**Product brief: sensor glove with wrist transmitter, on a display arm**

**Who and why**
- A design research lab studies communication by touch. A wearer's finger movements drive a vibrating receiver on another person's back.
- The lab lends the gloves to partners and exhibits them.

**What it must do**
- Read the thumb, index and middle finger of the left hand: one bend value each over 90°, and one fingertip force each, 0.2 to 20 N.
- Send all six values twice a second to the existing receiver: 434 MHz, 2,000 bit/s.
- Run 9 hours on a charge.

**On the wearer**
- Hand size 8, about 80 mm across the knuckles.
- At most 180 g worn.
- Wrist unit within 90 mm across, 100 mm along and 55 mm high, antenna excluded.
- 50° of free wrist flexion.
- Its fastening to the arm may be pulled tight with 15 N.

**On display**
- Stands free, at most 450 mm high, on a foot within 150 × 150 mm.
- Its sensors can be bent and pressed without a wearer. For pressing, it may be fixed from below with 5 mm screws.

**Must fit**
- The lab's 9 to 12 V adapters: 3.5 × 1.35 mm plug, centre plus.
- USB for programming. Charging, programming and switching on need no tools.

**Environment and service**
- Dry rooms, 10 to 35 °C.
- Battery and electronics can be replaced with a screwdriver.

**Volume and cost**
- 10 sets a year.
- Materials and bought work: 600 euros a set, with no tooling to pay off.

**Our shop**
- Filament and resin printers, laser cutter, small mill and lathe, sewing room and electronics bench. Outside suppliers offer powder printing, moulding, casting, sheet metal, turning and circuit boards.

The designer's answer:

**What the six readings ask for**

Three bends and three fingertip forces make six analogue channels. The wearer supplies all motion, so nothing needs a motor. The mechanical loads are 20 N on a fingertip, 15 N in each strap, and whatever the wrist does to the wires.

For bend, I compare a linkage with rotary sensors against a film strip sewn to a glove. The linkage needs a sensor at the knuckle and another at the middle joint: six for bend, nine inputs with the force pads. One strip spans both joints and gives their sum, which is the single value wanted. I take 111 mm strips, 6.35 mm wide, and 18.3 mm pressure pads rated 0.2 to 20 N. Over a 22 kilohm resistor, a strip that goes from 10 to 28 kilohms reads 1023 × 22/32 = 703 counts flat and 1023 × 22/50 = 450 bent.

**A strip that slides, on cloth that stretches**

The glove is a bought cotton jersey. Cutting and sewing our own for ten sets would spend money on nothing the user notices.

The strip lies about 11 mm from the finger's middle, so a 90° curl needs about 1.57 × 11 = 17 mm more length over the back. The strip can't stretch. It is tacked at its root and runs under a ladder of loose thread turns with 0.3 mm play. An epoxy stop under its tip meets the first, knotted turn after 8 to 11 mm, and the jersey gives the rest. Without the stop, a fist could draw the tip out of its ladder.

Only the round pad of each pressure sensor is sewn. Its 34 mm tail is free, so it bridges the finger's creases in one arc.

**Weight on the wrist, battery under the board**

The transmitter belongs on the wrist. A box with its own straps carries the mass there, so that it doesn't hang from the stretchy cotton.

The controller is an Arduino Micro, which has enough analogue inputs, USB and a regulator for 7 to 12 V. A two-cell 7.4 V pack feeds it directly; a single cell would need a converter. At 50 mA, 500 mAh lasts 10 hours. I count nine, since the pack falls below 7 V near its end.

The pack measures 25 × 37 × 12.5 mm. Laid flat behind the board, whichever way it is turned, it adds at least 25 mm to a unit 87.5 mm long: over the limit. So it lies on the floor under the carrier board. The box is 56 × 67 mm and, with its lid, 46 mm high. The wire neck adds 20.5 mm.

The pack sits on foam in a walled pocket, with 1.8 mm above it for swelling. A 1 mm cover keeps the radio's edge and the solder joints off the cells.

**Box, lid and strap bars**

Ten sets can't pay for a mould. Box, lid and battery cover are PLA from our own filament printers, cheaper than bought powder prints and adequate at 35 °C. A hot parked car would soften them.

The box prints floor down, so the layers run along the strap bars. A strap drawn with 15 N pulls with both legs, 30 N on each bar. The end lugs are 4 × 6 mm. Bending alone gives 30 × 5.5/24 = 7 MPa; twist and the corner raise the estimate to 24 MPa, about half of PLA's strength. That needs a pull test.

The lid's long rims hold the board on its corner ledges. Four ST4.2 × 16 screws cut their own threads 12 mm deep.

The straps are 20 mm loop tape, folded round both bars and closed with sewn-on hook tabs, so they need no buckles.

**Antenna and carrier**

A quarter wave at 434 MHz is 300,000/434/4 = 173 mm. It can't lie straight in a box 61 mm long inside, so it is a 0.8 mm copper wire through the lid. Its tip is closed to an eye that slips through the lid's hole. Its root is laced through two board holes, so that a pull bears on the laminate as well as the solder.

The carrier has copper on one side, facing the lid. Controller, radio and plugs hang below it.

**A hand that stands in for the wearer**

The hand reaches 213 mm above its wrist joint. A full forearm of about 250 mm would bring the stand, with the 20 mm plate under it, to 483 mm, so the forearm is kept to 158 mm. It flares to a foot of 128 × 120 mm.

On that foot alone, the 480 g arm would tip at less than 4.7 × 60/355 = 0.8 N on a fingertip, since the box weighs on the back, and a visitor could hardly bend a finger. A 20 mm stainless steel plate, 148 × 140 mm and 2.6 kg, is therefore glued underneath. With it, tipping takes about (25.4 × 70 + 4.7 × 60)/375 = 5.5 N. Lifting the arm pulls on 110 cm² of glue with only 25 N. Three holes let the 5 mm screws pass through the plate from below into the foot.

A rigid hand is simpler but can't work the bend strips. Thumb, index and middle finger therefore have two hinges each, 40° and 50°. Ring and little finger are fixed.

Forearm, palm and links are sintered PA12, painted. Powder needs no supports inside the hollow shapes or the forks, and no tooling. Walls of 3 mm save material in the two big pieces.

The hinges turn on slotted 3 × 14 mm spring pins, whose friction holds the pose. Pressing a pad straightens the finger against its stop. At the middle knuckle, 20 N × 77 mm, held over 5 mm between pin and shoulder, loads the pin with about 310 N. The 6 mm tongue has 24 mm² beside its hole: 13 MPa.

At the wrist, 20 N × 197 mm bends the hollow oval spigot to 2 MPa. At the foot, one screw carrying everything would see 20 × 355/87 = 82 N.

**Leads, charging and switching**

Twelve 1.4 mm leads pass through the neck in two layers, under a cable tie. Outside, they stand off the hand in loops for wrist flexion. The pressure leads are sewn to the glove short of their plugs, so a pull doesn't reach the tails. Inside, a service loop lets the carrier lift 30 mm with its plugs on.

The wall on the little finger's side holds a rocker switch, the charging socket and a USB window, so the lid stays on in daily use. A bought two-cell charger gives 0.25 A through a fuse, and a thermistor on the pack guards it. Plugging in the adapter cuts the glove off.

**Putting it together**

1. Glue the steel plate and the palm to the forearm, pin the fingers, draw on the glove, then sew on strips and pads.
2. Fit the charging socket, charger and power switch in the box, then battery and cover.
3. Plug the sensor leads to the carrier above the box, lower it, tie the leads, connect the battery and screw on the lid.
4. Strap the box over the cuff, push on the six sensor plugs and tack the pressure leads.

For a new battery, four lid screws come out, the carrier lifts, and one more screw frees the cover. With its plug parted and the taped-on thermistor peeled off, the pack then peels off its foam. The controller pulls out of its sockets, but radio, charger, charging socket and switches are soldered.

**Check against the brief**

- Left hand, size 8: met by the bought glove.
- Bending without a wearer: hinge travel met, 40° and 50° in each sensed digit; standing free, it depends on the test named under Stand.
- Bend over 90°: to be tested. Near full curl the strip has met its stop and the cloth is stretching, so each channel needs calibration on the wearer.
- Force 0.2 to 20 N: the pads are rated for it; both ends of the range, on a soft fingertip and under the stitch, are to be tested with the calibration.
- Six values twice a second at 434 MHz: at 10 bits each they need 120 of the 2,000 bit/s, before framing; module and antenna suit the receiver; the link is to be tested.
- 9 hours: not shown. Ten hours less a guessed tenth leave nothing for an ageing pack. Time a discharge down to 7 V; if it falls short, the current must come down or the pack grow.
- Adapter, USB and switching without tools: met. The socket takes the 3.5 × 1.35 mm plug, the charger 9 to 18 V, and the 12 × 9 mm window a USB grip of 10.6 × 8.5 mm.
- Wrist unit: met, 77 mm across the folded straps, 87.5 mm along, 46 mm high.
- Worn mass: not shown. Box, lid and cover weigh 86 g if printed solid, the rest about 90 g: too near 180 g for an estimate. To be weighed; sparser infill in the corner bosses would lighten it.
- Straps at 15 N: to be tested; the lug roots are the weak spot.
- Wrist flexion of 50°: loops laid out for 60°; to be tested.
- Stand: size met, 391 mm high on a 148 × 140 mm plate. Standing free, it tips at about 5.5 N on a fingertip. Whether a visitor can bend each finger with less, against the friction of its pins, is to be tested.
- Pressing with 20 N when screwed down: 13 MPa beside the knuckle pin, without the hole's notch and the pin's own spread; knuckles, glue joint and screw threads to be tested.
- 10 to 35 °C, dry: met; PLA, the first to soften, keeps its shape to about 55 °C, and the charger works from 0 to 45 °C.
- Screwdriver service: met for battery and controller; missed for radio, charger, charging socket and switches, which need a soldering iron. Before release, the supply leads to carrier, charger, charging socket and rocker switch must end in plugs that can't be swapped or reversed, so that each is changed whole, the carrier with its radio and send switch; room for the plugs in the box has to be worked out. The model still lacks these plugs.
- 600 euros: not costed; powder prints, steel plate, circuit board and bought parts must be priced and added up before release. The bought glove, our own PLA prints, hollow powder prints and absence of tooling serve it.

design.py (build123d, millimetres) builds the pieces and their assembly, and ends with product, the parts list, where each made piece names the folder of its shop programs. Its other words: bodies: what moves as one, the first standing still; joins: how the copies of a body hold; joints: a tree, each at 0 in the pose drawn; holds_by: the pair that keeps a setting, or hand, or load; flexible: thin and springy; stops: copies that meet at the end of a range; followers: pushed along until they touch; cables: drawn only; order: each copy with the way it comes from, and how far; show: about six seconds of the product at work; set: formed after fitting; along: threaded on before the wire is fixed; slings: cloth or cord fast to two bodies; in_place: wound, tied or threaded where it sits; yearly: how many are made in a year; spec: the ratings, loads, sizes and flows of such a product; aside: pushed off its place meanwhile. Part 1 of 2:

FILE: design.py
"""Sensor glove with a wrist transmitter, on its display arm."""

import functools
import math
from itertools import accumulate

from build123d import *


# Wrist box. X runs across the arm toward the thumb, Y toward the fingers, Z out from the back of the wrist.
LEAN = 10  # box and hand lean with the taper of the forearm
BOX_AT = (0, -28, 165)
BOX_W, BOX_L, BOX_H = 56, 67, 38
WALL = 3
FLOOR = 2.5
BAY_W = 34.4  # between the corner bosses, under the lid
NECK_W, NECK_H, NECK_Z, NECK_L, NECK_BLEND = 32, 16, 12.5, 20.5, 8
NECK_WALL = 2
RAIL_OUT, BAR, RAIL_END = 7.5, 4, 4
LUG_H, LUG_FROM, LUG_EDGE = 6, 27, 1.5  # under each strap the bar deepens into its lug, whose outer edge is chamfered back
SLOT_END, LUG_ROOT = 1.5, 2  # radii at the ends of the slot and between lug and wall
LID_H = 8
LID_TOP, LID_GRIP, LID_LIP = 2.5, 1.2, 1.5  # roof, rim over the board's edges, locating lips
SCREW_IN, RECESS_D, RECESS_DEEP = 6, 9, 4
SCREW_D, SCREW_L, PILOT_D, CLEAR_D = 4.2, 16, 3.3, 4.6  # ST4.2 tapping screw
SCREW_HEAD = (8, 3.5)
LEDGE = 3  # steps that carry the board's corners
PLAY = 0.3
LEAD_IN, GLUE_GAP = 0.4, 0.3
TIE_Y, TIE_W, TIE_T, TIE_HEAD = 36.5, 2.5, 1, (5, 4.7, 3.6)  # a cable tie holds the leads to the floor of the neck
ANTENNA_AT, ANTENNA_HOLE = (-13, -13.5), 3.8
ANTENNA_D, ANTENNA_STRAIGHT, ANTENNA_DROOP, ANTENNA_R = 0.8, 25, 8, 350
ANTENNA_L = 173  # a quarter wave at 434 MHz
ANTENNA_EYE, ANTENNA_TURN = 1, 190  # its tip is closed to an eye, which slips through the lid
ANTENNA_BACK = (ANTENNA_EYE * (1 - math.cos(math.radians(ANTENNA_TURN))) - ANTENNA_D) / math.sin(math.radians(ANTENNA_TURN - 180))
LACE, LACE_L = 2.6, 2.4  # its root goes down through the board and up through a second hole
ANTENNA_ROOT = LACE_L + math.pi * LACE / 2
BEAD_D, BEAD_H = 5, 3  # a bead of hot-melt glue over both joints
ANTENNA_END = ANTENNA_L - ANTENNA_STRAIGHT - math.radians(ANTENNA_DROOP) * ANTENNA_R

# Carrier board, copper side to the lid, and what hangs under it.
PITCH, POST, HOLE_D = 2.54, 0.64, 1.0  # 0.1 inch headers with square posts
BOARD_W, BOARD_L, BOARD_T = 49.5, 42, 1.6
ROW_PINS, ROW_GAP, ROW_Y = 17, 6 * PITCH, 0.5  # Arduino Micro
MICRO_L, MICRO_W = 48.3, 17.8
SOCKET_H, HEADER_H, POST_UP, POST_DOWN = 8.5, 2.5, 6, 3
HEADER_X, HEADER_Y = -7.5 * PITCH, 16  # the first of six sensor headers
SUPPLY_AT = (5.5 * PITCH, HEADER_Y + PITCH / 2)  # holes for the supply lead
FUSE_AT, FUSE_STEP, FUSE_HOLE = (19.5, 17.3), (1.2, -5.1), 0.7  # a radial resettable fuse under the board
RADIO_AT, RADIO_W, RADIO_H = (-1.5 * PITCH, -13.5), 12, 15
SWITCH_AT, SWITCH_SIZE, SWITCH_THROW = (11, -14.5), (6.7, 4.1, 2.5), 1.6
INLET_SIZE, INLET_DEEP, KEY = (6.4, 4, 18), 9, 0.5  # JST RCY socket, keyed by two bevels
INLET_AT = ((INLET_SIZE[0] - BAY_W) / 2, -26.5, 10)  # it stands against the rear boss on the little finger's side
PLUG_L = 14
PLUG_LIP, PLUG_DEEP, CRIMP = 0.6, 6.5, 10  # from a plug's mouth to its contacts, their bottom and their crimp
PIN_CRIMP = 5  # from a pin's shoulder to its crimp
CONTACT_W, CONTACT_GAP = 1.7, POST - 0.04  # a socket contact, outside and between its springs
LEAD_D = 1.4
LEAD_BEND, LEAD_STEP = 4.5, 1.5  # radius of the leads in the box, and from one to the next
LOOP_X, LOOP_Y, LIFT = (-5, 15.5), 10.2, 30  # the sensor leads loop aside and back to here, so that the carrier lifts out so far with its plugs on
LANE_Y, LANE_Z = -10.4, 12  # the supply leads cross between radio and controller, and pass low beside the battery

# The battery lies in a walled pocket against the rear wall, under a cover that keeps radio and solder joints from it.
BATTERY_SIZE = (25, 37, 12.5)  # two 602535 pouch cells
FOAM_SIZE, FOAM_CORNER = (22, 33, 1), 2
POCKET_FLOOR, POCKET_WALL, POCKET_PLAY = 2, 1.6, 0.6
SWELL = 1.8  # room over the cells, which grow by 1.2 in their life
COVER_T, COVER_PLAY = 1, 0.2
CATCHES, CATCH_SIZE, TONGUE = (-22, 2), (9, 2.8), 5  # two tongues of the cover slide into catches on the pocket's wall
EAR_AT, EAR_SIZE = (20.6, -15), (5, 6)  # and one screw holds its ear
EAR_SCREW, EAR_HEAD, EAR_PILOT, EAR_CLEAR = (2.2, 6.5), (4.2, 1.8), 1.7, 2.5  # ST2.2 tapping screw
LEAD_NOTCH = (-1.3, 7.6, 5.2)  # in the cover's rear edge, for the battery's leads: middle, width, depth

# The charger stands on its edge outside the pocket. Its pads are given along it toward the rear, and up, from its middle.
CHARGER_SIZE, CHARGER_Y, CHARGER_FOAM = (25, 17, 1.2), -9.5, (22, 12, 1)
CHARGER_PADS = {"in plus": (11, 0.5), "in minus": (11, -2.1), "out plus": (-11, 5), "out minus": (-11, -7.3)}
CHARGER_PARTS = {(0, -1): (6, 6, 3), (-7, -2): (4, 4, 0.9), (6.5, -2): (2.6, 4.3, 1)}  # coil, regulator and blocking diode
CHARGE_FUSE, FUSE_LEG = (2.4, 7.1), 2.5  # an axial fuse on its output
PROBE_SIZE, PROBE_Y = (0.5, 3.6, 11), -7.5  # its film thermistor, taped to the battery's side
PROBE_LEAD, PROBE_PITCH = 0.7, 1.8

# In the wall on the little finger's side, each at its Y and Z: USB window, power switch and charging socket.
USB_SIZE, USB_WINDOW = (5.6, 7.5, 2.6), (12, 9)  # the controller's Micro-B socket; a plug's grip is 10.6 x 8.5 at most
POWER_AT, POWER_PANEL = (-14, 24), 1.6  # the wall is thinned for the switch's snaps
ROCKER_RIM, ROCKER_CUT, ROCKER_DEEP, ROCKER_TILT = (15, 10.5, 1.5), (13.5, 8.5), 10.5, 11
ROCKER_TAB, ROCKER_TABS = (0.8, 2.8, 6), (0, 5)
JACK_AT, JACK_PANEL = (5, 11.5), 2  # its nut is run back from this panel thickness to the wall's
JACK_D, JACK_FLATS, JACK_L, JACK_FLANGE, JACK_NUT = 8, 7.3, 12, (10.2, 1.5), (10, 2)  # M8 x 0.75
JACK_MOUTH, JACK_PIN, JACK_DEEP = 3.9, 1.3, 9  # for a 3.5 x 1.35 barrel plug, centre plus
JACK_TAG, JACK_TAGS = (1.6, 0.3, 5), {"pin": 0, "sleeve": -2.6, "break": 2.6}

# Straps: distance along the box, lean toward the line of the arm, then the oval of the arm under them (middle x and z, half the flat, radius).
STRAP_W, STRAP_T = 20, 2
STRAP_Y = (BOX_L - STRAP_W) / 2 - RAIL_END - 0.2
STRAPS = {"front": (STRAP_Y, 5, -1, -24.5, 9, 21.7), "rear": (-STRAP_Y, 3, -2, -30.5, 7, 26.2)}
STRAP_FOLD = 3.2  # radius inside its fold round a bar
STRAP_TAIL = 55  # degrees that each end lies back on the strap
HOOK_L, HOOK_T = 20, 0.5  # the hook tab under each end

# Outside of arm and palm: height, middle x and y, half width, half thickness, fullness, lean of the section.
ARM = [
    (20, -1, -2, 64, 60, 2.1, 0),  # rim of the foot, on its ballast plate
    (26, -1, -2, 59, 53, 2.1, 0),
    (34, -1, -2, 50, 43, 2.1, 0),
    (44, -1, -2, 45, 39, 2.1, 0),
    (55, -1.5, -3, 42, 36, 2.1, 0),
    (72, -2, -4, 40.5, 33.5, 2.1, 2),
    (100, -2, -5, 37, 31.5, 2.2, 6),
    (127, -2, -6, 34, 28.8, 2.3, LEAN),
    (153, -2, -4, 31.5, 24.5, 2.3, LEAN),
    (168, -2, -3, 29, 21.5, 2.3, LEAN),
    (181, -1.5, -2.5, 28.5, 21, 2.3, LEAN),
    (192, -1, -2, 30, 21, 2.4, LEAN),
    (204, 1.5, 0, 33.5, 20, 2.4, LEAN),
    (222, 4, 2, 37.5, 19, 2.4, LEAN),
    (241, 5, 4, 37.5, 18, 2.5, LEAN),
    (263, 6, 6.5, 37.5, 16.5, 2.7, LEAN),
    (281, 8, 9, 37.5, 14.5, 3, LEAN),
    (293, 9, 11, 38.5, 13, 3.2, LEAN),
    (302, 10, 13, 39, 12, 3.4, LEAN),
]
ARM_WALL, PALM_HOLLOW = 3, 272
FLARE_H, FLARE_WALL = 30, 4  # within this height over the plate the wall slants into the foot, and the hollow stands back by up to so much more
SOLE, SOLE_HOLE = 4, 36  # the foot's floor, and the hole that lets the powder out
RIM_H = 2  # the flare ends on an upright rim
FIX_PCD, FIX_D, FIX_BOSS, FIX_H = 62, 4, 12, 14  # three pilot holes for 5 mm screws from under a bench or plinth
BALLAST_T, BALLAST_EDGE, BALLAST_HOLE = ARM[0][0], 10, 5.5  # the plate fills the height under the foot, stands out all round, and lets those screws through
RIDGE_R, RIDGE_AT, RIDGE_TO = 0.6, 12, 160  # the seam down both sides of the forearm: radius, degrees round from the thumb's side, height
WRIST_Z, SPIGOT, SPIGOT_L = 178, (22, 15), 12  # the hand is glued onto an oval spigot under the cuff
# Outside of the digits: height, middle x and y, half width, half thickness.
DIGITS = {
    "little": [(301, -21, 16, 8.5, 10), (318, -23.5, 19.5, 8.5, 9), (337, -25.5, 25, 8, 9), (354, -27.5, 31, 8, 8.5), (360, -28, 34, 8, 8)],
    "ring": [(302, -2.5, 12.5, 9.5, 11), (321, -3, 17, 10, 11), (344, -3, 25, 10, 10), (366, -4.5, 33, 8.5, 8.5), (383, -7, 40, 7, 7)],
    "middle": [(302, 17.5, 12, 10, 11), (319, 19.5, 16, 9.5, 10), (341, 22, 24.5, 9.5, 9.5), (361, 25, 34.5, 9.5, 9.5), (379, 27.5, 43.5, 8.5, 8), (389.5, 29, 50.5, 7.5, 6.5)],
    "index": [(302, 38, 13.5, 10, 11), (319, 42.5, 20.5, 9.5, 10), (338, 46.5, 33, 9.5, 9), (357, 49, 46, 8.5, 7.5), (369, 49.5, 55, 7.5, 6.5)],
    "thumb": [(196, 12, 1, 10, 11), (214, 21.5, 7, 14, 18), (232, 31, 13, 16, 22), (251, 42, 18, 15.5, 20), (268, 53.5, 26, 12.5, 14), (282, 60, 31, 11, 11),
              (294, 62.5, 34, 10.5, 10), (307, 65, 37.5, 8.5, 7.5), (318, 67, 40.5, 6.5, 5), (325.5, 68, 42.5, 6, 4.5)],
}
FINGERS = ("little", "ring", "middle", "index")
SENSED = ("middle", "index", "thumb")
THUMB_ACROSS = (0.6, 0.8, 0)
FULL, DOME, SEAM = 2.4, 9, 0.25  # fullness of a digit, length of its round tip, height of its seams
VALLEY, WEB = 24, 7  # length and sharpness of the valleys between the knuckles
ROUND = 96  # points round a section of the arm
CLOTH = 0.6
CUFF_Z, CUFF_SLANT, HEM_W, HEM_T = 168.5, 24, 6.5, 3
HEM_BULGE = 4  # the rolled hem stands so much further out on the palm's side
WELT_R = 0.7  # the seam of the set-in thumb, and points near it from the crotch down and round the thumb's root
WELT = [(47.5, 7.5, 265), (44.5, 2.5, 259), (42.5, -3, 252), (41, -5.5, 245), (40.5, -7, 236), (41.5, -7.5, 228), (42.5, -5, 220), (44, 0, 215), (43.5, 7, 211), (39, 16, 209)]

HINGES = {"middle": (310, 343), "index": (310, 339), "thumb": (276, 295)}  # heights of knuckle and middle joint
CURL = (40, 50)  # their ranges, together the 90 degrees that a bend sensor is read over
PIN_DEEP = (6, 5.5)  # the pins under the digit's back
SLEEVE = 6.5  # a stall of the glove begins so far before its hinge
BARREL_R, TONGUE_W, HINGE_PLAY = 3.5, 6, 0.5
PIN_D, PIN_L, PIN_WALL, PIN_SLOT = 3, 14, 0.3, 0.36  # ISO 13337 spring pin, 3.5 across when free
PIN_HOLE = 2.9  # as printed; it is drilled out to the pin's size

# Sensors. A run is a row of points near the cloth, from the fingertip back, each with the film's lift there.
THREAD, STITCH = 0.35, 3.4
LOOP_PLAY = 0.3  # beside and over a strip, in each turn of its ladder
TACK_ANGLE = 15  # two tight turns cross before the staples
STRIP_L, STRIP_W, FILM, RELIEF = 111, 6.35, 0.4, 0.1
SEGMENTS, SEGMENT_PITCH, SEGMENT_SIZE, SEGMENT_FROM = 22, 4.35, (3.4, 3.7), 9
BRIDGE_AT, BRIDGE_W = 5.5, 1  # the return track crosses over to the ink
STAPLE_SIZE, STAPLE_EYE, TAB_L = (1.5, 5), 0.7, 5
STRIP_RUNS = {
    "middle": [(26.5, 35, 384, 0), (25, 29, 376, 0), (23, 22.5, 365, 0), (21.5, 16, 352.5, 0), (20, 10.5, 339.5, 0), (18.5, 5.5, 327, 0), (16.5, 2, 314.5, 0), (14, -1.5, 303, 0.2), (12, -5, 292, 0.8)],
    "index": [(50.5, 39.5, 363.5, 0.25), (51, 33, 356, 0), (51.5, 25.5, 345, 0), (51, 16.5, 332, 0), (49, 9, 319, 0), (46.5, 3.5, 306, 0), (44.5, -0.5, 294, 0), (42, -3, 284.5, 0.7), (39.5, -5.5, 274, 2.5)],
    "thumb": [(72.5, 36.5, 318, 0.25), (73.5, 35, 311, 0), (74.5, 32.5, 301, 0), (74.5, 30.5, 288.5, 0), (72.5, 27, 274, 0), (68.5, 22, 260, 0), (63, 15.5, 246, 0), (57.5, 10.5, 233.5, 0), (50, 7.5, 220, 3)],
}
STRIP_OVER = {"middle": 9.5, "index": 7.5, "thumb": 6.5}  # the film's tip runs on straight for this far
# Each ladder's first and last turn, from the strip's tip.
LADDERS = {"middle": (12, 101.5), "index": (10, 97), "thumb": (13.5, 101.5)}
CLOSE_TURNS, CLOSE_PITCH, CLOSE_PLAY = {"middle": 2, "index": 3, "thumb": 1}, 0.9, 0.1  # it begins with close turns, which are knotted
SPLICES = {"middle": 49.5, "index": 86.5, "thumb": 65.5}  # two turns cross where a new thread is joined
STOP_SIZE = (5, 1.1, 2)  # a stop of epoxy under each strip's tip, which can't pass the knotted turn
TAB_KICK = {"middle": 24, "index": 4, "thumb": 0}  # the tabs are bent up from the cloth by this angle
PAD_D, PAD_ACTIVE, PAD_T = 18.3, 14.7, 0.5
PAD_SINK = 0.2  # its stitch draws it into the cloth
PAD_STITCH = {"index": 3,  # from the pad's middle toward its tail
              "middle": 7, "thumb": 7}
TAIL_L, TAIL_W = 34, 7.6
PAD_ASIDE = {"middle": 1, "index": 0, "thumb": 2}
# A point by the pad, and one that its tail runs toward.
PAD_RUNS = {"middle": [(27.5, 52.5, 375.5), (24, 43, 355)], "index": [(44, 58, 357.5), (46, 45.5, 337)], "thumb": [(60, 44.5, 316.5), (53.5, 43.5, 296)]}
# Only the pad is sewn. Its tail is free and untwisted, and bows off the pad's plane by so much at each quarter of its length.
TAIL_BOWS = {"middle": (1, 1.1, 1.2, 1.5),
             "index": (1, 2.6, 3, 1.8),
             "thumb": (1.1, 1.4, 2.1, 3.5)}
TAIL_SWING = 95  # how far a curling digit can bend the tail aside

# The pressure leads are sewn to the glove short of their plugs, so that no pull reaches plug or tail.
# Each tack: its digit, a point by it, one that the leads run toward, and how many pairs it holds.
LEAD_TACKS = {"knuckle": ("index", (49, 8.5, 279), (46, 24, 296), 2), "thumb": ("thumb", (55, 37, 246), (40, 40, 243), 1)}
TACK_TURNS, TACK_PITCH = 3, 0.6
# Sensor leads, two to a sensor: where each leaves the neck (X and Z of the box), then its loop over the hand; a name is a tack, with the pair's layer in it.
# The loops stand high enough off the hand for 60 degrees of the wearer's wrist, which take up 40 mm
LEADS = [
    # Middle bend sensor.
    ((-12, 13.5), [(-16.5, -38, 232.5), (-16, -52.5, 240), (-15, -66.5, 255), (-9.5, -68.5, 267), (1.5, -60.5, 279.5), (11.5, -47, 283.5), (15.5, -38.5, 283)]),
    ((-7, 11), [(-6.5, -33.5, 230), (-0.5, -51.5, 240), (1, -65.5, 253.5), (4.5, -68.5, 269), (11, -60, 280.5), (16, -46.5, 282), (14, -36, 281)]),
    # Index bend sensor.
    ((-4.5, 13.5), [(-3, -37.5, 232), (4.5, -56, 239.5), (15.5, -65, 239), (29.5, -64, 237.5), (39, -54, 240), (40, -36.5, 245.5), (38.5, -20.5, 252)]),
    ((-1.5, 16), [(1.5, -36, 228.5), (17, -53.5, 232), (31.5, -64.5, 230), (43.5, -65, 234), (48.5, -51, 243.5), (42, -27, 251)]),
    # Thumb bend sensor.
    ((1.5, 16), [(8.5, -33, 232.5), (19, -32, 231.5), (29, -25, 217.5), (38.5, -12.5, 199.5), (45, -3.5, 192.5), (48, 4, 198)]),
    ((4, 15), [(11, -30, 231.5), (21.5, -28, 231.5), (33, -20, 219.5), (41, -12, 201), (47, -7, 194), (49.5, 2, 200)]),
    # Middle pressure sensor.
    ((-1, 10.5), [(1.5, -28, 225.5), (10.5, -30, 229), (33, -51.5, 239), (40, -44.5, 248.5), (34.5, -19, 255.5), (38.5, -5.5, 263), (43, -1.5, 269.5), ("knuckle", 0),
                  (42, 22, 284.5), (29.5, 26, 294.5), (22, 26.5, 302), (17, 27, 311.5)]),
    ((1.5, 9), [(4.5, -26.5, 226.5), (12, -28.5, 229.5), (35, -49.5, 238), (41.5, -42.5, 248), (37, -17, 255.5), (42.5, -8, 263), (47, -4, 270.5), ("knuckle", 0),
                (43.5, 20.5, 292), (32, 27.5, 295), (23.5, 28.5, 301), (19, 28, 311)]),
    # Index pressure sensor.
    ((1, 12.5), [(4, -31.5, 226.5), (21, -52.5, 235.5), (32.5, -54.5, 244), (39.5, -47.5, 251), (35, -22, 256.5), (39.5, -7.5, 262), (46, 2.5, 269.5), ("knuckle", 1), (48, 17, 289), (47.5, 21, 297)]),
    ((4, 10.5), [(5.5, -31, 228), (24, -52.5, 235.5), (33, -53, 243), (41.5, -47.5, 248.5), (43, -26.5, 253), (46, -11.5, 259), (50, -1.5, 267.5), ("knuckle", 1), (50.5, 15, 288), (49, 23.5, 296.5)]),
    # Thumb pressure sensor.
    ((7, 13), [(14.5, -24.5, 230), (28.5, -21.5, 234.5), (49.5, -20, 234), (62.5, -13, 229.5), (69, 1.5, 226), (65, 14, 233), ("thumb", 0), (37, 34.5, 241.5), (31.5, 38.5, 248)]),
    ((9.5, 11), [(15, -26, 228.5), (37, -23, 234), (59, -19.5, 233), (70.5, -5.5, 230), (70, 9, 236), ("thumb", 0), (40, 42.5, 241), (34.5, 46, 247.5)]),
]

BOX = Pos(BOX_AT) * Rot(90 - LEAN, 0, 0)
BOARD_Z = BOX_H - BOARD_T
MICRO_Z = BOARD_Z - SOCKET_H - HEADER_H - BOARD_T  # the face of the controller that carries its parts
LACE_AT = (ANTENNA_AT[0], ANTENNA_AT[1] - LACE)
POCKET = [size + 2 * POCKET_PLAY for size in BATTERY_SIZE[:2]]
POCKET_AT = ((BAY_W - POCKET[0]) / 2, WALL + (POCKET[1] - BOX_L) / 2)
POCKET_LEFT, POCKET_FRONT = POCKET_AT[0] - POCKET[0] / 2, POCKET_AT[1] + POCKET[1] / 2
BATTERY_TOP = POCKET_FLOOR + FOAM_SIZE[2] + BATTERY_SIZE[2]
POCKET_TOP = BATTERY_TOP + SWELL
PROBE_AT = (POCKET_LEFT + POCKET_PLAY - PROBE_SIZE[0] / 2, PROBE_Y, BATTERY_TOP)
CHARGER_BACK = Plane((POCKET_LEFT - POCKET_WALL - CHARGER_FOAM[2], CHARGER_Y, FLOOR + CHARGER_SIZE[1] / 2), (0, -1, 0), (-1, 0, 0))
CHARGER_FACE = CHARGER_BACK.offset(CHARGER_SIZE[2])
NECK_FLOOR = NECK_Z - NECK_H / 2 + NECK_WALL
ON_BASE = (Align.CENTER, Align.CENTER, Align.MIN)
UNDER = (Align.CENTER, Align.CENTER, Align.MAX)
SCREWS = [(i * (BOX_W / 2 - SCREW_IN), j * (BOX_L / 2 - SCREW_IN)) for j in (1, -1) for i in (-1, 1)]
ROWS = [ROW_Y + ROW_GAP / 2, ROW_Y - ROW_GAP / 2]
# Inputs A0 to A5 in turn.
CHANNELS = [(name, kind) for kind in ("bend", "pressure") for name in SENSED]
HEADERS = [(HEADER_X + 2 * PITCH * k, HEADER_Y, 90) for k in range(len(CHANNELS))]
BUNDLE = (len(CHANNELS) * LEAD_D, 2 * LEAD_D)  # the leads lie in two layers under the tie


# ---------------------------------------------------------------- the shape of the hand

def between(rows, z):
    """The row at z, on curves that pass through the given rows and never overshoot them."""
    k = min(max(sum(r[0] <= z for r in rows) - 1, 0), len(rows) - 2)
    rate = lambda j: [(v - u) / (rows[j + 1][0] - rows[j][0]) for u, v in zip(rows[j], rows[j + 1])]
    slope = lambda j: [2 * p * q / (p + q) if p * q > 0 else 0 for p, q in zip(rate(max(j - 1, 0)), rate(min(j, len(rows) - 2)))]
    h = rows[k + 1][0] - rows[k][0]
    t = (z - rows[k][0]) / h
    if not 0 <= t <= 1:
        return [u + (v - u) * t for u, v in zip(rows[k], rows[k + 1])]
    return [(1 + 2 * t) * (1 - t) ** 2 * u + t * (1 - t) ** 2 * h * p + t * t * (3 - 2 * t) * v + t * t * (t - 1) * h * q
            for u, v, p, q in zip(rows[k], rows[k + 1], slope(k), slope(k + 1))]


def steps(first, last, count):
    return [first + (last - first) * k / count for k in range(count + 1)]


def ease(t):
    t = min(max(t, 0), 1)
    return t * t * (3 - 2 * t)


def oval(a, b, full, angle):
    """A point of an oval of half sizes a and b; full is 2 for an ellipse, more for a squarer one."""
    c, s = math.cos(math.radians(angle)), math.sin(math.radians(angle))
    r = (abs(c) ** full + abs(s) ** full) ** (-1 / full)
    return Vector(a * r * c, b * r * s)


def oval_line(a, b, full):
    """Evenly spaced points round an oval."""
    fine = [oval(a, b, full, 2 * k) for k in range(181)]
    run = [0, *accumulate((q - p).length for p, q in zip(fine, fine[1:]))]
    rows = [(s, p.X, p.Y) for s, p in zip(run, fine)]
    return [Vector(between(rows, s)[1:]) for s in steps(0, run[-1], ROUND)[:-1]]


def section_wire(plane, line):
    """A back half and a palm half, which meet at the side seams."""
    points, half = [plane.from_local_coords(p) for p in line + line[:2]], ROUND // 2
    way = lambda k: (points[k + 1] - points[(k - 1) % ROUND]) / 2
    return Wire([Edge.make_spline(points[k:k + half + 1], [way(k), way(k + half)], parameters=list(range(half + 1)), scale=False) for k in (0, half)])


def arm_plane(z):
    _, x, y, _, _, _, lean = between(ARM, z)
    return Plane(Pos(x, y, z) * Rot(-lean, 0, 0))


KNUCKLES = arm_plane(ARM[-1][0])
WRIST = arm_plane(WRIST_Z)
CUFF = Plane(Pos(arm_plane(CUFF_Z).origin) * Rot(-CUFF_SLANT, 0, 0))


def spine(name, z):
    return Vector(*between(DIGITS[name], z)[1:3], z)


def digit_plane(name, z):
    """Across a digit at height z: X runs across it, Y to its palm side, Z to its tip. A finger starts in the plane of the knuckles."""
    origin, way = spine(name, z), (spine(name, z + 8) - spine(name, z - 8)).normalized()
    if name in FINGERS:
        base = spine(name, DIGITS[name][0][0])
        near = 1 - ease((z - base.Z) / VALLEY)
        origin -= KNUCKLES.z_dir * KNUCKLES.to_local_coords(base).Z * near
        way = (way + (KNUCKLES.z_dir - way) * near).normalized()
    across = Vector(THUMB_ACROSS if name == "thumb" else (1, 0, 0))
    return Plane(origin, across - way * across.dot(way), way)


@functools.cache
def digit_skin(name, inset=0):
    """A digit's outside, or what lies inset under it: a back panel, two gussets and a palm panel, with a seam between each two."""
    rows = DIGITS[name]
    base, dome, tip = rows[0][0], rows[-1][0] - DOME, rows[-1][0] - inset
    stations = [(z, 1) for z in steps(base, dome, round((dome - base) / 3.5))]
    stations += [(dome + (tip - dome) * math.sin(math.radians(t)), math.cos(math.radians(t))) for t in (18, 36, 52, 67, 80)]
    sections = []
    for z, size in stations:
        a, b = (v - inset for v in between(rows, z)[3:])
        free = ease((z - base) / VALLEY * 2)
        plane, ridge = digit_plane(name, z).offset(-inset * (1 - free)), 0 if inset else SEAM * free
        point = lambda t, out: plane.from_local_coords(oval((a + out) * size, (b + out) * size, FULL, t) - Vector(0, 0.4 * b * (1 - size)))
        sections.append(Wire([Edge.make_spline([point(t + 15 * k, ridge * (k in (0, 6))) for k in range(7)], parameters=list(range(7))) for t in range(45, 360, 90)]))
    return Solid.make_loft(sections)


def wrapped(line, plane, drop, inset):
    """The line, drawn in round the bones of the four fingers at drop below their roots."""
    bones = []
    for name in FINGERS:
        z = DIGITS[name][0][0] - drop
        centre = plane.to_local_coords(digit_plane(name, z).origin)
        bones.append((centre.X, centre.Y, *(v - inset + 0.15 for v in between(DIGITS[name], z)[3:])))
    inside = lambda p: sum(math.exp(WEB * (1 - (abs((p.X - x) / a) ** FULL + abs((p.Y - y) / b) ** FULL) ** (1 / FULL))) for x, y, a, b in bones) > 1
    for p in line:
        core, reach = Vector(between(bones, min(max(p.X, bones[0][0]), bones[-1][0]))[:2]), 0
        for k in range(14):
            reach += 2 ** -k * inside(core + (p - core) * (reach + 2 ** -k))
        yield core + (p - core) * reach


@functools.cache
def arm_skin(inset=0):
    """Foot, forearm and palm as one body, which rises into the four knuckles."""
    top, sections = ARM[-1][0], []
    for z in [*steps(BALLAST_T, 48, 6)[:-1], *steps(48, top - VALLEY, 26)[:-1], *steps(top - VALLEY, top, 5)]:
        a, b, full = between(ARM, z)[3:6]
        line, plane, near = oval_line(a - inset, b - inset, full), arm_plane(z), 1 - ease((top - z) / VALLEY)
        if near:
            line = [p + (q - p) * near for p, q in zip(line, wrapped(line, plane, top - z, inset))]
        sections.append(section_wire(plane.offset(-inset * near), line))
    return Solid.make_loft(sections)


def arm_oval(plane, grow, bulge=0):
    """The arm's section, grown all round, and by bulge on the palm's side."""
    _, _, _, a, b, full, _ = between(ARM, plane.origin.Z)
    return section_wire(plane, [p + Vector(0, bulge / 2) for p in oval_line(a + grow, b + grow + bulge / 2, full)])


def pin_plane(name, k):
    """Across a digit at hinge k, with its origin PIN_DEEP under the back."""
    plane, b = digit_plane(name, HINGES[name][k]), between(DIGITS[name], HINGES[name][k])[4]
    return Plane(plane.origin - plane.y_dir * (b - CLOTH - PIN_DEEP[k]), plane.x_dir, plane.z_dir)


def hinge_plane(name, k):
    """Hinge k of a digit turns about X. The knuckles of index and middle finger lie on one line."""
    plane = pin_plane(name, k)
    if name == "thumb" or k:
        return plane
    line = (pin_plane("index", 0).origin - pin_plane("middle", 0).origin).normalized()
    return Plane(plane.origin, line, plane.z_dir - line * plane.z_dir.dot(line))


def stall_plane(name, k):
    """Where the cloth that folds over hinge k begins."""
    return KNUCKLES if name in FINGERS and k == 0 else hinge_plane(name, k).offset(-SLEEVE)


def hinge_cut(name, k, tongue):
    """What is cut from a digit to leave the tongue or the fork of hinge k. Their backs meet when it is straight, their fronts when it is curled."""
    plane, far = hinge_plane(name, k), 150
    side, way = Plane(plane.origin, plane.y_dir, plane.x_dir), -1 if tongue else 1
    slope = -way * math.tan(math.radians(CURL[k] / 2))
    with BuildPart() as cut:
        with BuildSketch(side):
            Polygon((0, 0), (far, far * slope), (far, way * far), (-far, way * far), (-far, 0), align=None)
            Circle(BARREL_R + HINGE_PLAY)
        extrude(amount=far, both=True)
        if tongue:
            with BuildSketch(side):
                Circle(BARREL_R + HINGE_PLAY)
                Polygon((0, 0), (far, far * slope), (far, -far), (-far, -far), (-far, 0), align=None, mode=Mode.SUBTRACT)
                Circle(BARREL_R)
            extrude(amount=TONGUE_W / 2, both=True, mode=Mode.SUBTRACT)
        else:
            with BuildSketch(side.offset(TONGUE_W / 2 + HINGE_PLAY), side.offset(-far)):
                Circle(BARREL_R + HINGE_PLAY)
                Polygon((0, 0), (far, far * slope), (far, far), (-far, far), (-far, 0), align=None, mode=Mode.SUBTRACT)
                Circle(BARREL_R)
            extrude(amount=far - TONGUE_W / 2 - HINGE_PLAY, dir=side.z_dir, mode=Mode.SUBTRACT)
        with BuildSketch(side):
            Circle(PIN_HOLE / 2)
        extrude(amount=far, both=True)
    return cut.part


def arm_room(first, last):
    wall = lambda z: ARM_WALL + FLARE_WALL * ease(1 - (z - BALLAST_T) / FLARE_H)
    return Solid.make_loft([arm_oval(arm_plane(z), -CLOTH - wall(z)) for z in steps(first, last, round((last - first) / 6))])


def cord(points, radius):
    """A round bead through points."""
    line = Edge.make_spline(points)
    return Solid.sweep(Face(Wire.make_circle(radius, Plane(line @ 0, z_dir=line % 0))), Wire([line]))


def ridge(angle):
    rows = [between(ARM, z) for z in steps(BALLAST_T + SOLE, RIDGE_TO, 26)]
    return cord([arm_plane(z).from_local_coords(oval(a - CLOTH - RIDGE_R / 3, b - CLOTH - RIDGE_R / 3, full, angle)) for z, _, _, a, b, full, _ in rows], RIDGE_R)


def make_forearm():
    """Hollow, on a flared foot with a floor and a rim, with the spigot for the hand."""
    ridges, rim = [ridge(RIDGE_AT + turn) for turn in (0, 180)], Face(arm_oval(arm_plane(BALLAST_T), 0))
    with BuildPart() as forearm:
        add(arm_skin(CLOTH).split(WRIST, Keep.BOTTOM))
        add(ridges)
        extrude(rim, RIM_H, dir=(0, 0, 1))
        add(arm_room(BALLAST_T + SOLE, WRIST_Z - ARM_WALL), mode=Mode.SUBTRACT)
        # It stands free for show. To press a pad one-handed, the foot is screwed down: 20 N at a fingertip pulls 82 N on a screw that carries everything.
        with Locations(arm_plane(BALLAST_T)):
            with PolarLocations(FIX_PCD / 2, 3):
                Cylinder(FIX_BOSS / 2, FIX_H, align=ON_BASE)
                Cylinder(FIX_D / 2, FIX_H, align=ON_BASE, mode=Mode.SUBTRACT)
            Cylinder(SOLE_HOLE / 2, FIX_H, align=ON_BASE, mode=Mode.SUBTRACT)
        with BuildSketch(WRIST):
            Ellipse(*(v - GLUE_GAP for v in SPIGOT))
        extrude(amount=SPIGOT_L - 1)
        chamfer(forearm.faces().filter_by(WRIST).sort_by(Axis.Z)[-1].edges(), 2 * LEAD_IN)
        with BuildSketch(WRIST):
            Ellipse(*(v - ARM_WALL for v in SPIGOT))
        extrude(amount=SPIGOT_L, both=True, mode=Mode.SUBTRACT)
    return forearm.part


def make_ballast():
    """A steel plate glued under the foot, so that bending a finger doesn't tip the arm."""
    plate = Face(arm_oval(arm_plane(BALLAST_T), BALLAST_EDGE))
    with BuildPart() as ballast:
        extrude(plate, BALLAST_T, dir=(0, 0, -1))
        with Locations(arm_plane(BALLAST_T)):
            with PolarLocations(FIX_PCD / 2, 3):
                Cylinder(BALLAST_HOLE / 2, BALLAST_T, align=UNDER, mode=Mode.SUBTRACT)
    return ballast.part


def make_palm():
    """Hollow palm with ring and little finger, and the forks of the three sensed digits."""
    forks = [digit_skin(name, CLOTH) - hinge_cut(name, 0, tongue=False) for name in SENSED]
    with BuildPart() as palm:
        add(arm_skin(CLOTH).split(WRIST, Keep.TOP))
        for part in (digit_skin("little", CLOTH), digit_skin("ring", CLOTH), *forks):
            add(part)
        add(arm_room(WRIST_Z + SPIGOT_L - 1, PALM_HOLLOW), mode=Mode.SUBTRACT)
        with BuildSketch(WRIST):
            Ellipse(*SPIGOT)
        extrude(amount=SPIGOT_L, mode=Mode.SUBTRACT)
    return palm.part


def make_phalanx(name, k):
    """The link beyond hinge k of a digit: 0 has a tongue and a fork, 1 is the fingertip."""
    cuts = [hinge_cut(name, k, tongue=True)] + ([] if k else [hinge_cut(name, 1, tongue=False)])
    with BuildPart() as phalanx:
        add(digit_skin(name, CLOTH))
        for cut in cuts:
            add(cut, mode=Mode.SUBTRACT)
    return phalanx.part


def make_hinge_pin():
    """A slotted spring pin: it presses outward in fork and tongue, and its friction holds the finger where it is set."""
    with BuildPart() as pin:
        Cylinder(PIN_D / 2, PIN_L)
        chamfer(pin.edges().filter_by(GeomType.CIRCLE), 2 * PIN_WALL, PIN_WALL / 2)
        Cylinder(PIN_D / 2 - PIN_WALL, PIN_L, mode=Mode.SUBTRACT)
        with Locations((0, -PIN_D / 2)):
            Box(PIN_SLOT, PIN_D, PIN_L, mode=Mode.SUBTRACT)
    return pin.part


# ---------------------------------------------------------------- the glove

def make_glove():
    """Back, palm, cuff, the thumb's root with its seam, and the two bare fingers."""
    thumb = digit_skin("thumb").split(stall_plane("thumb", 0), Keep.BOTTOM)
    body = arm_skin().split(CUFF, Keep.TOP)
    roll = [(math.cos(math.radians(t)), math.sin(math.radians(t))) for t in steps(10, 170, 8)]
    hem = Solid.make_loft([arm_oval(CUFF.offset(-HEM_W / 2 * c), (HEM_T + 2) * s - 2 - CLOTH, HEM_BULGE * s * s) for c, s in roll])
    welt = cord([draped("thumb", p, 0)[0] for p in WELT], WELT_R)
    with BuildPart() as hand:
        add(arm_skin(CLOTH))
        for name in DIGITS:
            add(digit_skin(name, CLOTH))
    with BuildPart() as glove:
        for panel in (body, hem, thumb, welt, digit_skin("little"), digit_skin("ring")):
            add(panel)
        add(hand.part, mode=Mode.SUBTRACT)
    return glove.part


def make_stall(name, k):
    """The glove's cloth over hinge k of a sensed digit and the link beyond it."""
    with BuildPart() as stall:
        add(digit_skin(name))
        add(digit_skin(name, CLOTH), mode=Mode.SUBTRACT)
        if k or name == "thumb":
            split(bisect_by=stall_plane(name, k), keep=Keep.TOP)
        if not k:
            split(bisect_by=stall_plane(name, 1), keep=Keep.BOTTOM)
    return stall.part


# ---------------------------------------------------------------- the sensors

def draped(name, point, lift):
    """The place on the cloth nearest to a point, lifted off it, and the cloth's normal there."""
    _, on, _ = min((skin.distance_to_with_closest_points(Vector(point)) for skin in (digit_skin(name), arm_skin())), key=lambda found: found[0])
    normal = (Vector(point) - on).normalized()
    return on + normal * lift, normal


class Film:
    """The way of a film. at(s) is the plane across it, s from its tip: Y points out from the cloth, Z toward the wrist."""

    def __init__(self, places, over=0):
        points = [p for p, _ in places]
        run = [0, *accumulate((q - p).length for p, q in zip(points, points[1:]))]
        self.line, self.over = Edge.make_spline(points), over
        self.normals = [(s, *normal) for s, (_, normal) in zip(run, places)]

    def at(self, s):
        on = min(max(s - self.over, 0), self.line.length)
        way = self.line.tangent_at(on / self.line.length)
        origin = self.line.position_at(on / self.line.length) + way * (s - self.over - on)
        return Plane(origin, Vector(between(self.normals, on)[1:]).cross(way), way)

    def crossing(self, plane):
        return next(s for s in steps(0, STRIP_L, 4 * STRIP_L) if plane.to_local_coords(self.at(s).origin).Z < 0)

    def lofted(self, first, last, outline):
        return Solid.make_loft([self.at(s) * Wire.make_polygon(outline) for s in steps(first, last, round((last - first) / 3))])


@functools.cache
def strip_way(name):
    return Film([draped(name, p, THREAD + lift) for *p, lift in STRIP_RUNS[name]], STRIP_OVER[name])


@functools.cache
def strip_spans(name):
    """The lengths of a strip that lie on the fingertip, on the first link and on the hand."""
    return [0, *(strip_way(name).crossing(stall_plane(name, k)) for k in (1, 0)), STRIP_L]


def strip_plug(name):
    return strip_way(name).at(STRIP_L).location * Pos(0, FILM / 2, 0) * Rot(-TAB_KICK[name], 0, 0) * Pos(0, 0, 1.5)


def tabs(end, plug):
    """Two staples through the end of a film, with their tabs in the plug."""
    with BuildPart() as metal:
        for x in (-PITCH / 2, PITCH / 2):
            with Locations(end.location * Pos(x, FILM / 2, 0.4)):
                Box(STAPLE_SIZE[0], FILM + 0.5, STAPLE_SIZE[1], align=UNDER)
                with Locations([(0, FILM / 2 + 0.25, -STAPLE_SIZE[1] * part) for part in (0.3, 0.7)]):
                    Cylinder(STAPLE_EYE / 2, 0.4, rotation=(90, 0, 0), mode=Mode.SUBTRACT)
            with Locations(plug * Pos(x, 0, -1.6)):
                Box(POST, POST, TAB_L + 1.6, align=ON_BASE)
    return metal.part


def make_bend_sensor(name, link):
    """Film, return track and the conductive segments that stand on the ink. link: its length on the hand (0), over the knuckle (1) or over the next joint (2)."""
    way, spans, half = strip_way(name), strip_spans(name), STRIP_W / 2
    first, last = [0, spans[1] + STITCH, spans[2] + STITCH, STRIP_L][2 - link:4 - link]
    film = way.lofted(first, last, [(-half, 0), (half, 0), (half, FILM), (-half, FILM)])
    track = way.lofted(max(first, BRIDGE_AT) + 0.1, min(last, STRIP_L - 4) - 0.1, [(x - half, y) for x, y in ((0.7, FILM / 2), (1.3, FILM / 2), (1.3, FILM + RELIEF), (0.7, FILM + RELIEF))])
    marks = [SEGMENT_FROM + SEGMENT_PITCH * j for j in range(SEGMENTS)]
    pieces = [(max(s - SEGMENT_SIZE[1] / 2, first + 0.1), min(s + SEGMENT_SIZE[1] / 2, last - 0.1)) for s in marks]
    ends = None if link else tabs(way.at(STRIP_L), strip_plug(name))
    with BuildPart() as sensor:
        add(film)
        add(track)
        for start, end in pieces:
            if end - start > 0.5:
                with Locations(way.at((start + end) / 2).location * Pos(0.5, FILM, 0)):
                    Box(SEGMENT_SIZE[0], 2 * RELIEF, end - start)
        if link == 2:
            with Locations(way.at(BRIDGE_AT).location * Pos(-0.2, FILM, 0)):
                Box(STRIP_W - 1.6, 2.4 * RELIEF, BRIDGE_W)
        if ends:
            add(ends)
    return sensor.part


def make_strip_stop():
    """A wearer's curl of 90 degrees draws a strip back 17 mm and a fist 31. After 8 to 11 its stop meets the knotted turn, and the jersey gives the rest."""
    with BuildPart() as stop:
        Box(*STOP_SIZE, align=(Align.CENTER, Align.MAX, Align.MIN))
        fillet(stop.edges().filter_by(Axis.Z).group_by(Axis.Y)[0], STOP_SIZE[1] / 2)
    return stop.part


def turn_of_thread(plane, width, high):
    """One turn round a window that stands on the plane's X axis."""
    with BuildPart() as turn:
        with BuildSketch(plane):
            with Locations((0, high / 2)):
                RectangleRounded(width + 2 * THREAD, high + 2 * THREAD, THREAD)
                Rectangle(width, high, mode=Mode.SUBTRACT)
        extrude(amount=THREAD * 0.6, both=True)
    return turn.part


def crossed(plane, play):
    """Two turns that cross over a strip."""
    across = (STRIP_W + LOOP_PLAY + play) / math.cos(math.radians(TACK_ANGLE))
    return [turn_of_thread(Plane(plane.location * Rot(0, angle, 0)), across, FILM + RELIEF + 0.05 + play) for angle in (TACK_ANGLE, -TACK_ANGLE)]


def tack(name):
    """What anchors a strip at its root: two tight turns crossed before the staples, one round the tabs behind the film's end, and their stitches down into the cloth."""
    way = strip_way(name)
    before, behind = way.at(STRIP_L - STAPLE_SIZE[1] - 0.6), way.at(STRIP_L + 0.65)
    turns = crossed(before, 0)
    turns.append(turn_of_thread(Plane(behind.location * Pos(0, -0.15, 0)), PITCH + POST + 0.1, POST + 0.5))
    for plane in (before, behind):
        top = plane.from_local_coords((0, -THREAD / 2, 0))
        down = draped(name, top, -0.1)[0] - top
        turns.append(Solid.make_cylinder(THREAD / 2, down.length, Plane(top, z_dir=down)))
    return turns


def make_stitches(name, link):
    """A ladder of loose turns over a strip, which is tacked at its root and slides in the rest as far as its stop. link: 0 on the hand, 1 on the first link, 2 on the fingertip."""
    way, spans = strip_way(name), strip_spans(name)
    first, last = max(spans[2 - link] + STITCH / 2, LADDERS[name][0]), min(spans[3 - link] - STITCH / 2, LADDERS[name][1])
    run = way.lofted(first, last if link else STRIP_L + 0.7, [(-THREAD, -THREAD + 0.02), (THREAD, -THREAD + 0.02), (THREAD, -0.04), (-THREAD, -0.04)])
    close = [first + CLOSE_PITCH * k for k in range(CLOSE_TURNS[name] if link == 2 else 0)]
    start = close[-1] + STITCH if close else first
    turn = lambda s, play: [turn_of_thread(way.at(s), STRIP_W + 2 * play, FILM + RELIEF + play)]
    turns = [one for s in close for one in turn(s, CLOSE_PLAY)]
    for s in steps(start, last, max(round((last - start) / STITCH), 1)):
        turns += crossed(way.at(s), LOOP_PLAY) if abs(s - SPLICES[name]) < STITCH / 2 else turn(s, LOOP_PLAY)
    turns += [] if link else tack(name)
    with BuildPart() as thread:
        add(run)
        for turn in turns:
            add(turn)
    return thread.part


@functools.cache
def pad_plane(name):
    """The pressure pad lies flat on the fingertip: Y points out from the cloth, Z along its tail."""
    (on, normal), (toward, _) = (draped(name, p, -PAD_SINK) for p in PAD_RUNS[name])
    across = normal.cross(toward - on).normalized()
    return Plane(on + across * PAD_ASIDE[name], across, across.cross(normal))


@functools.cache
def tail_way(name):
    pad = pad_plane(name)
    bow = [(0, 0), (1, 0.05), *zip(steps(0, TAIL_L, 4)[1:], TAIL_BOWS[name])]
    return Film([(pad.from_local_coords((0, y, PAD_D / 2 + z)), pad.y_dir) for z, y in bow])


def tail_plug(name):
    return tail_way(name).at(TAIL_L).location * Pos(0, FILM / 2, 1.5)


def make_pressure_pad():
    """The round head of a pressure sensor: two films with a spacer ring round the active area."""
    with BuildPart() as pad:
        with BuildSketch(Plane.ZX):
            Circle(PAD_D / 2)
            Rectangle(PAD_D / 2, TAIL_W, align=(Align.MIN, Align.CENTER))
        extrude(amount=PAD_T)
        with BuildSketch(Plane.ZX.offset(PAD_T)):
            Circle(PAD_ACTIVE / 2)
        extrude(amount=-RELIEF, mode=Mode.SUBTRACT)
    return pad.part


def make_pad_stitch(name):
    """A thread from the cloth, round the pad's rim and down again. It lies on the spacer ring and bridges the active area."""
    plane, half = pad_plane(name).offset(PAD_STITCH[name]), math.sqrt((PAD_D / 2) ** 2 - (PAD_STITCH[name] - THREAD) ** 2) + THREAD / 2
    cut = section(digit_skin(name), plane)
    legs = [[plane.to_local_coords(cut.distance_to_with_closest_points(plane.from_local_coords((x, 0, 0)))[1]), (x, -THREAD), (x, PAD_T + THREAD / 2)] for x in (-half, half)]
    with BuildPart() as thread:
        with BuildSketch(plane):
            with BuildLine():
                Polyline(*legs[0], *legs[1][::-1])
                offset(amount=THREAD / 2)
            make_face()
        extrude(amount=THREAD * 0.6, both=True)
    return thread.part


@functools.cache
def tack_plane(which):
    """Across the leads in a tack: Y points out from the cloth, Z toward their plugs."""
    name, near, toward, _ = LEAD_TACKS[which]
    on, normal = draped(name, near, THREAD - 0.1)
    across = normal.cross(Vector(toward) - on).normalized()
    return Plane(on, across, across.cross(normal))

def make_lead_tack(which):
    """Turns of thread through the cloth, drawn tight round the leads."""
    pairs, length = LEAD_TACKS[which][-1], (TACK_TURNS - 1) * TACK_PITCH
    turns = [turn_of_thread(Plane.XY.offset(z), 2 * LEAD_D, pairs * LEAD_D) for z in steps(-length / 2, length / 2, TACK_TURNS - 1)]
    with BuildPart() as thread:
        Box(2 * THREAD, THREAD, length, align=(Align.CENTER, Align.MAX, Align.CENTER))
        add(turns)
    return thread.part


def make_pressure_tail(name):
    """A pressure sensor's tail. It bridges the digit's creases in one arc, far wider than its least radius of 2.5, while its plug slides toward the wrist on the cloth."""
    way, half = tail_way(name), TAIL_W / 2
    film = way.lofted(0, TAIL_L, [(-half, 0), (half, 0), (half, FILM), (-half, FILM)])
    ends = tabs(way.at(TAIL_L), tail_plug(name))
    with BuildPart() as tail:
        add(film)
        add(ends)
    return tail.part


def plug_section(key, play=0):
    with BuildSketch() as section:
        Rectangle(2 * PITCH - 0.08 + 2 * play, PITCH - 0.04 + 2 * play)
        if key:
            chamfer(section.vertices().group_by(Axis.Y)[0], key)
    return section.sketch


def make_plug(key=0):
    """Two-way crimp housing for 2.54 mm posts, mouth at the origin, with its latch windows."""
    section = plug_section(key)
    with BuildPart() as plug:
        extrude(section, PLUG_L)
        with Locations(pin_row(2)):
            Box(1, 1, PLUG_L, align=ON_BASE, mode=Mode.SUBTRACT)
            with Locations((0, 0, PLUG_L)):
                Box(CONTACT_W, CONTACT_W, PLUG_L - PLUG_LIP, align=UNDER, mode=Mode.SUBTRACT)
            with Locations((0, PITCH / 2, 6)):
                Box(1.4, 1, 4.5, mode=Mode.SUBTRACT)
    return plug.part


def make_contact():
    """A socket contact as it lies in its housing."""
    with BuildPart() as contact:
        with Locations((0, 0, PLUG_LIP)):
            Box(CONTACT_W, CONTACT_W, CRIMP - PLUG_LIP, align=ON_BASE)
        Box(CONTACT_GAP, CONTACT_GAP, PLUG_DEEP, align=ON_BASE, mode=Mode.SUBTRACT)
    return contact.part


# ---------------------------------------------------------------- the wrist box

def bar_height(y):
    start = STRAP_Y - STRAP_W / 2
    return BAR + (LUG_H - BAR) * min(max((abs(y) - start) / (LUG_FROM - start), 0), 1)


def strap_rails():
    """Their lugs bear 24 MPa, half the strength of PLA, while both straps are pulled up with 15 N, and 7 at the 4 N that a wrist bears for long."""
    width, top = BOX_W + 2 * RAIL_OUT, LUG_H + LUG_ROOT
    with BuildPart() as rails:
        with BuildSketch(Plane.XZ) as lugs:
            Rectangle(width, LUG_H, align=(Align.CENTER, Align.MIN))
            chamfer(lugs.vertices().group_by(Axis.Y)[-1], LUG_EDGE)
            chamfer(lugs.vertices().group_by(Axis.Y)[0], LEAD_IN)
            Rectangle(BOX_W, top + 1, align=(Align.CENTER, Align.MIN))
            fillet(lugs.vertices().filter_by_position(Axis.Y, LUG_H, LUG_H).sort_by(Axis.X)[1:3], LUG_ROOT)
        extrude(amount=BOX_L / 2, both=True)
        with BuildSketch(Plane.YZ):
            ramp = [(y, bar_height(y)) for y in (-LUG_FROM, STRAP_W / 2 - STRAP_Y, STRAP_Y - STRAP_W / 2, LUG_FROM)]
            Polygon(*ramp, (LUG_FROM, top + 1), (-LUG_FROM, top + 1), align=None)
        extrude(amount=width / 2, both=True, mode=Mode.SUBTRACT)
        with BuildSketch():
            with GridLocations(BOX_W + RAIL_OUT - BAR, 0, 2, 1):
                RectangleRounded(RAIL_OUT - BAR, BOX_L - 2 * RAIL_END, SLOT_END)
        extrude(amount=top + 1, mode=Mode.SUBTRACT)
    return rails.part


def battery_pocket():
    """The pocket's walls, with two catches for the cover's tongues and a boss for its screw."""
    with BuildPart() as pocket:
        with BuildSketch():
            with Locations(POCKET_AT):
                Rectangle(*(size + 2 * POCKET_WALL for size in POCKET))
            with Locations((BAY_W / 2, EAR_AT[1])):
                Rectangle((BOX_W - BAY_W - WALL) / 2, EAR_SIZE[1] + 2 * PLAY, align=(Align.MIN, Align.CENTER))
            with Locations(POCKET_AT):
                Rectangle(*POCKET, mode=Mode.SUBTRACT)
        extrude(amount=POCKET_TOP)
        chamfer(pocket.faces().sort_by(Axis.Z)[-1].inner_wires()[0].edges(), LEAD_IN)
        with Locations([(POCKET_LEFT - POCKET_WALL / 2, y, POCKET_TOP) for y in CATCHES]):
            Box(POCKET_WALL, CATCH_SIZE[0], 2 * CATCH_SIZE[1])
            Box(POCKET_WALL, TONGUE + 2 * PLAY, COVER_T + PLAY, align=ON_BASE, mode=Mode.SUBTRACT)
    return pocket.part


def make_box():
    front, rails, pocket = Plane.XZ.offset(-BOX_L / 2), strap_rails(), battery_pocket()
    with BuildPart() as box:
        # Wire neck, blended into the front wall and cut flush with the floor.
        with Locations((0, BOX_L / 2, NECK_Z)):
            Box(BOX_W, WALL, 2 * (BOX_H - NECK_Z), align=(Align.CENTER, Align.MAX, Align.CENTER))
        with BuildSketch(front):
            with Locations((0, NECK_Z)):
                SlotOverall(NECK_W, NECK_H)
        extrude(amount=-NECK_L)
        fillet(box.faces().filter_by(Axis.Y).sort_by(Axis.Y)[1].inner_wires()[0].edges(), NECK_BLEND)
        split(bisect_by=Plane.XY, keep=Keep.TOP)
        Box(BOX_W, BOX_L, BOX_H, align=ON_BASE)
        add(rails)
        # The room between the four corner bosses, with a ledge under each corner of the board.
        with BuildSketch(Plane.XY.offset(FLOOR)):
            Rectangle(BOX_W - 2 * WALL, BOARD_L + 2 * PLAY)
            Rectangle(BAY_W, BOX_L - 2 * WALL)
        extrude(amount=BOX_H, mode=Mode.SUBTRACT)
        chamfer(box.faces().sort_by(Axis.Z)[-1].inner_wires()[0].edges(), LEAD_IN)
        with BuildSketch():
            with GridLocations(BOX_W - 2 * WALL, BOARD_L + 2 * PLAY, 2, 2):
                Rectangle(2 * LEDGE - 1, 2 * LEDGE)
        extrude(amount=BOARD_Z)
        add(pocket)
        with Locations((*POCKET_AT, POCKET_FLOOR)):
            Box(*POCKET, FLOOR, align=ON_BASE, mode=Mode.SUBTRACT)
        with Locations((*EAR_AT, POCKET_TOP)):
            CounterSinkHole(EAR_PILOT / 2, EAR_SCREW[0] / 2, EAR_SCREW[1], 40)
        with BuildSketch(front.offset(WALL)):
            with Locations((0, NECK_Z)):
                SlotOverall(NECK_W - 2 * NECK_WALL, NECK_H - 2 * NECK_WALL)
        extrude(amount=-NECK_L - WALL, mode=Mode.SUBTRACT)
        chamfer(box.faces().sort_by(Axis.Y)[-1].inner_wires()[0].edges(), LEAD_IN)
        # Two slots for the cable tie, and a pocket under the neck for its head.
        with Locations((0, TIE_Y, 0)):
            Box(BUNDLE[0] + 2 * TIE_HEAD[0], 2 * (TIE_Y - BOX_L / 2), NECK_FLOOR - NECK_WALL, align=ON_BASE, mode=Mode.SUBTRACT)
            with GridLocations(BUNDLE[0] + TIE_T + 1, 0, 2, 1):
                Box(TIE_T + 1, TIE_W + 1, NECK_FLOOR + 1, align=ON_BASE, mode=Mode.SUBTRACT)
        with Locations([(x, y, BOX_H) for x, y in SCREWS]):
            CounterSinkHole(PILOT_D / 2, SCREW_D / 2, SCREW_L - 1, 40)
        # Openings for USB plug, charging socket and power switch, so that the lid stays on in daily use
        with BuildSketch(Plane.YZ.offset(-BOX_W / 2)):
            with Locations(JACK_AT):
                Circle(JACK_D / 2 + 0.15)
                Rectangle(2 * JACK_D, JACK_FLATS + 0.3, mode=Mode.INTERSECT)
            with Locations((ROW_Y, MICRO_Z - USB_SIZE[2] / 2)):
                RectangleRounded(*USB_WINDOW, 1)
            with Locations(POWER_AT):
                Rectangle(ROCKER_CUT[1], ROCKER_CUT[0] + 0.2)
        extrude(amount=WALL, mode=Mode.SUBTRACT)
        with BuildSketch(Plane.YZ.offset(POWER_PANEL - BOX_W / 2)):
            with Locations(POWER_AT):
                Rectangle(ROCKER_CUT[1], ROCKER_CUT[0] + WALL)
        extrude(amount=WALL - POWER_PANEL, mode=Mode.SUBTRACT)
    return box.part


def make_lid():
    with BuildPart() as lid:
        Box(BOX_W, BOX_L, LID_H, align=ON_BASE)
        # Hollow over the solder joints and the switch; its long rims hold the board down.
        with BuildSketch():
            Rectangle(BOX_W - 2 * (WALL + LID_GRIP), BOARD_L + 2 * PLAY)
            Rectangle(BAY_W - 2 * (PLAY + LID_LIP), BOX_L - 2 * (WALL + PLAY + LID_LIP))
        extrude(amount=LID_H - LID_TOP, mode=Mode.SUBTRACT)
        with BuildSketch():
            with GridLocations(0, BOX_L - 2 * (WALL + PLAY) - LID_LIP, 1, 2):
                Rectangle(BAY_W - 2 * PLAY, LID_LIP)
        extrude(amount=-LID_LIP)
        chamfer(lid.edges().group_by(Axis.Z)[0], LEAD_IN)
        with Locations([(x, y, LID_H) for x, y in SCREWS]):
            CounterBoreHole(CLEAR_D / 2, RECESS_D / 2, RECESS_DEEP, LID_H)
        with Locations((*ANTENNA_AT, LID_H)):
            CounterSinkHole(ANTENNA_HOLE / 2, ANTENNA_HOLE / 2 + PLAY, LID_H, 60)
    return lid.part


def make_battery_cover():
    """It is laid on the pocket's walls and slid one wall's thickness into the catches."""
    left, rear, bay = POCKET_LEFT + COVER_PLAY, WALL + PLAY - BOX_L / 2, -BOARD_L / 2
    right, narrow, front = BAY_W / 2 + POCKET_WALL, BAY_W / 2 - POCKET_WALL - PLAY, POCKET_FRONT + POCKET_WALL
    with BuildPart() as cover:
        with BuildSketch():
            Polygon((left, rear), (narrow, rear), (narrow, bay), (right, bay), (right, front), (left, front), align=None)
            with Locations([(left, y) for y in CATCHES]):
                RectangleRounded(2 * POCKET_WALL, TONGUE, 2 * LEAD_IN)
            with Locations(EAR_AT):
                RectangleRounded(*EAR_SIZE, LEAD_IN)
                Circle(EAR_CLEAR / 2, mode=Mode.SUBTRACT)
            with Locations((LEAD_NOTCH[0], rear)):
                RectangleRounded(LEAD_NOTCH[1], 2 * LEAD_NOTCH[2], LEAD_D, mode=Mode.SUBTRACT)
            with Locations((left, PROBE_Y)):
                RectangleRounded(3 * PROBE_LEAD, PROBE_SIZE[1] + 2 * PLAY, LEAD_IN, mode=Mode.SUBTRACT)
        extrude(amount=COVER_T)
    return cover.part


def make_screw(d, length, head_d, head_h):
    """Tapping screw with a pan head and a cross recess."""
    with BuildPart() as screw:
        with BuildSketch(Plane.XZ):
            with BuildLine():
                Polyline((0, head_h), (0, -length), (0.1 * d, -length), (d / 2, 0.8 * d - length), (d / 2, 0), (head_d / 2, 0), (head_d / 2, head_h / 2))
                RadiusArc((head_d / 2, head_h / 2), (0, head_h), -0.7 * head_d)
            make_face()
        revolve()
        with BuildSketch(Plane.XZ, Plane.YZ):
            Polygon((-0.11 * head_d, 0.3 * head_h), (0.11 * head_d, 0.3 * head_h), (0.3 * head_d, head_h), (-0.3 * head_d, head_h), align=None)
        extrude(amount=head_d / 16, both=True, mode=Mode.SUBTRACT)
    return screw.part


def make_cable_tie():
    """Drawn tight round the leads and the floor of the neck, whose top is its origin."""
    width, height = BUNDLE[0], BUNDLE[1] + NECK_WALL
    with BuildPart() as tie:
        with BuildSketch(Plane.XZ):
            with Locations((0, height / 2 - NECK_WALL)):
                RectangleRounded(width + 2 * TIE_T, height + 2 * TIE_T, TIE_T)
                Rectangle(width, height, mode=Mode.SUBTRACT)
        extrude(amount=TIE_W / 2, both=True)
        with Locations(((width + TIE_T) / 2, 0, -NECK_WALL)):
            Box(*TIE_HEAD, align=UNDER)
    return tie.part
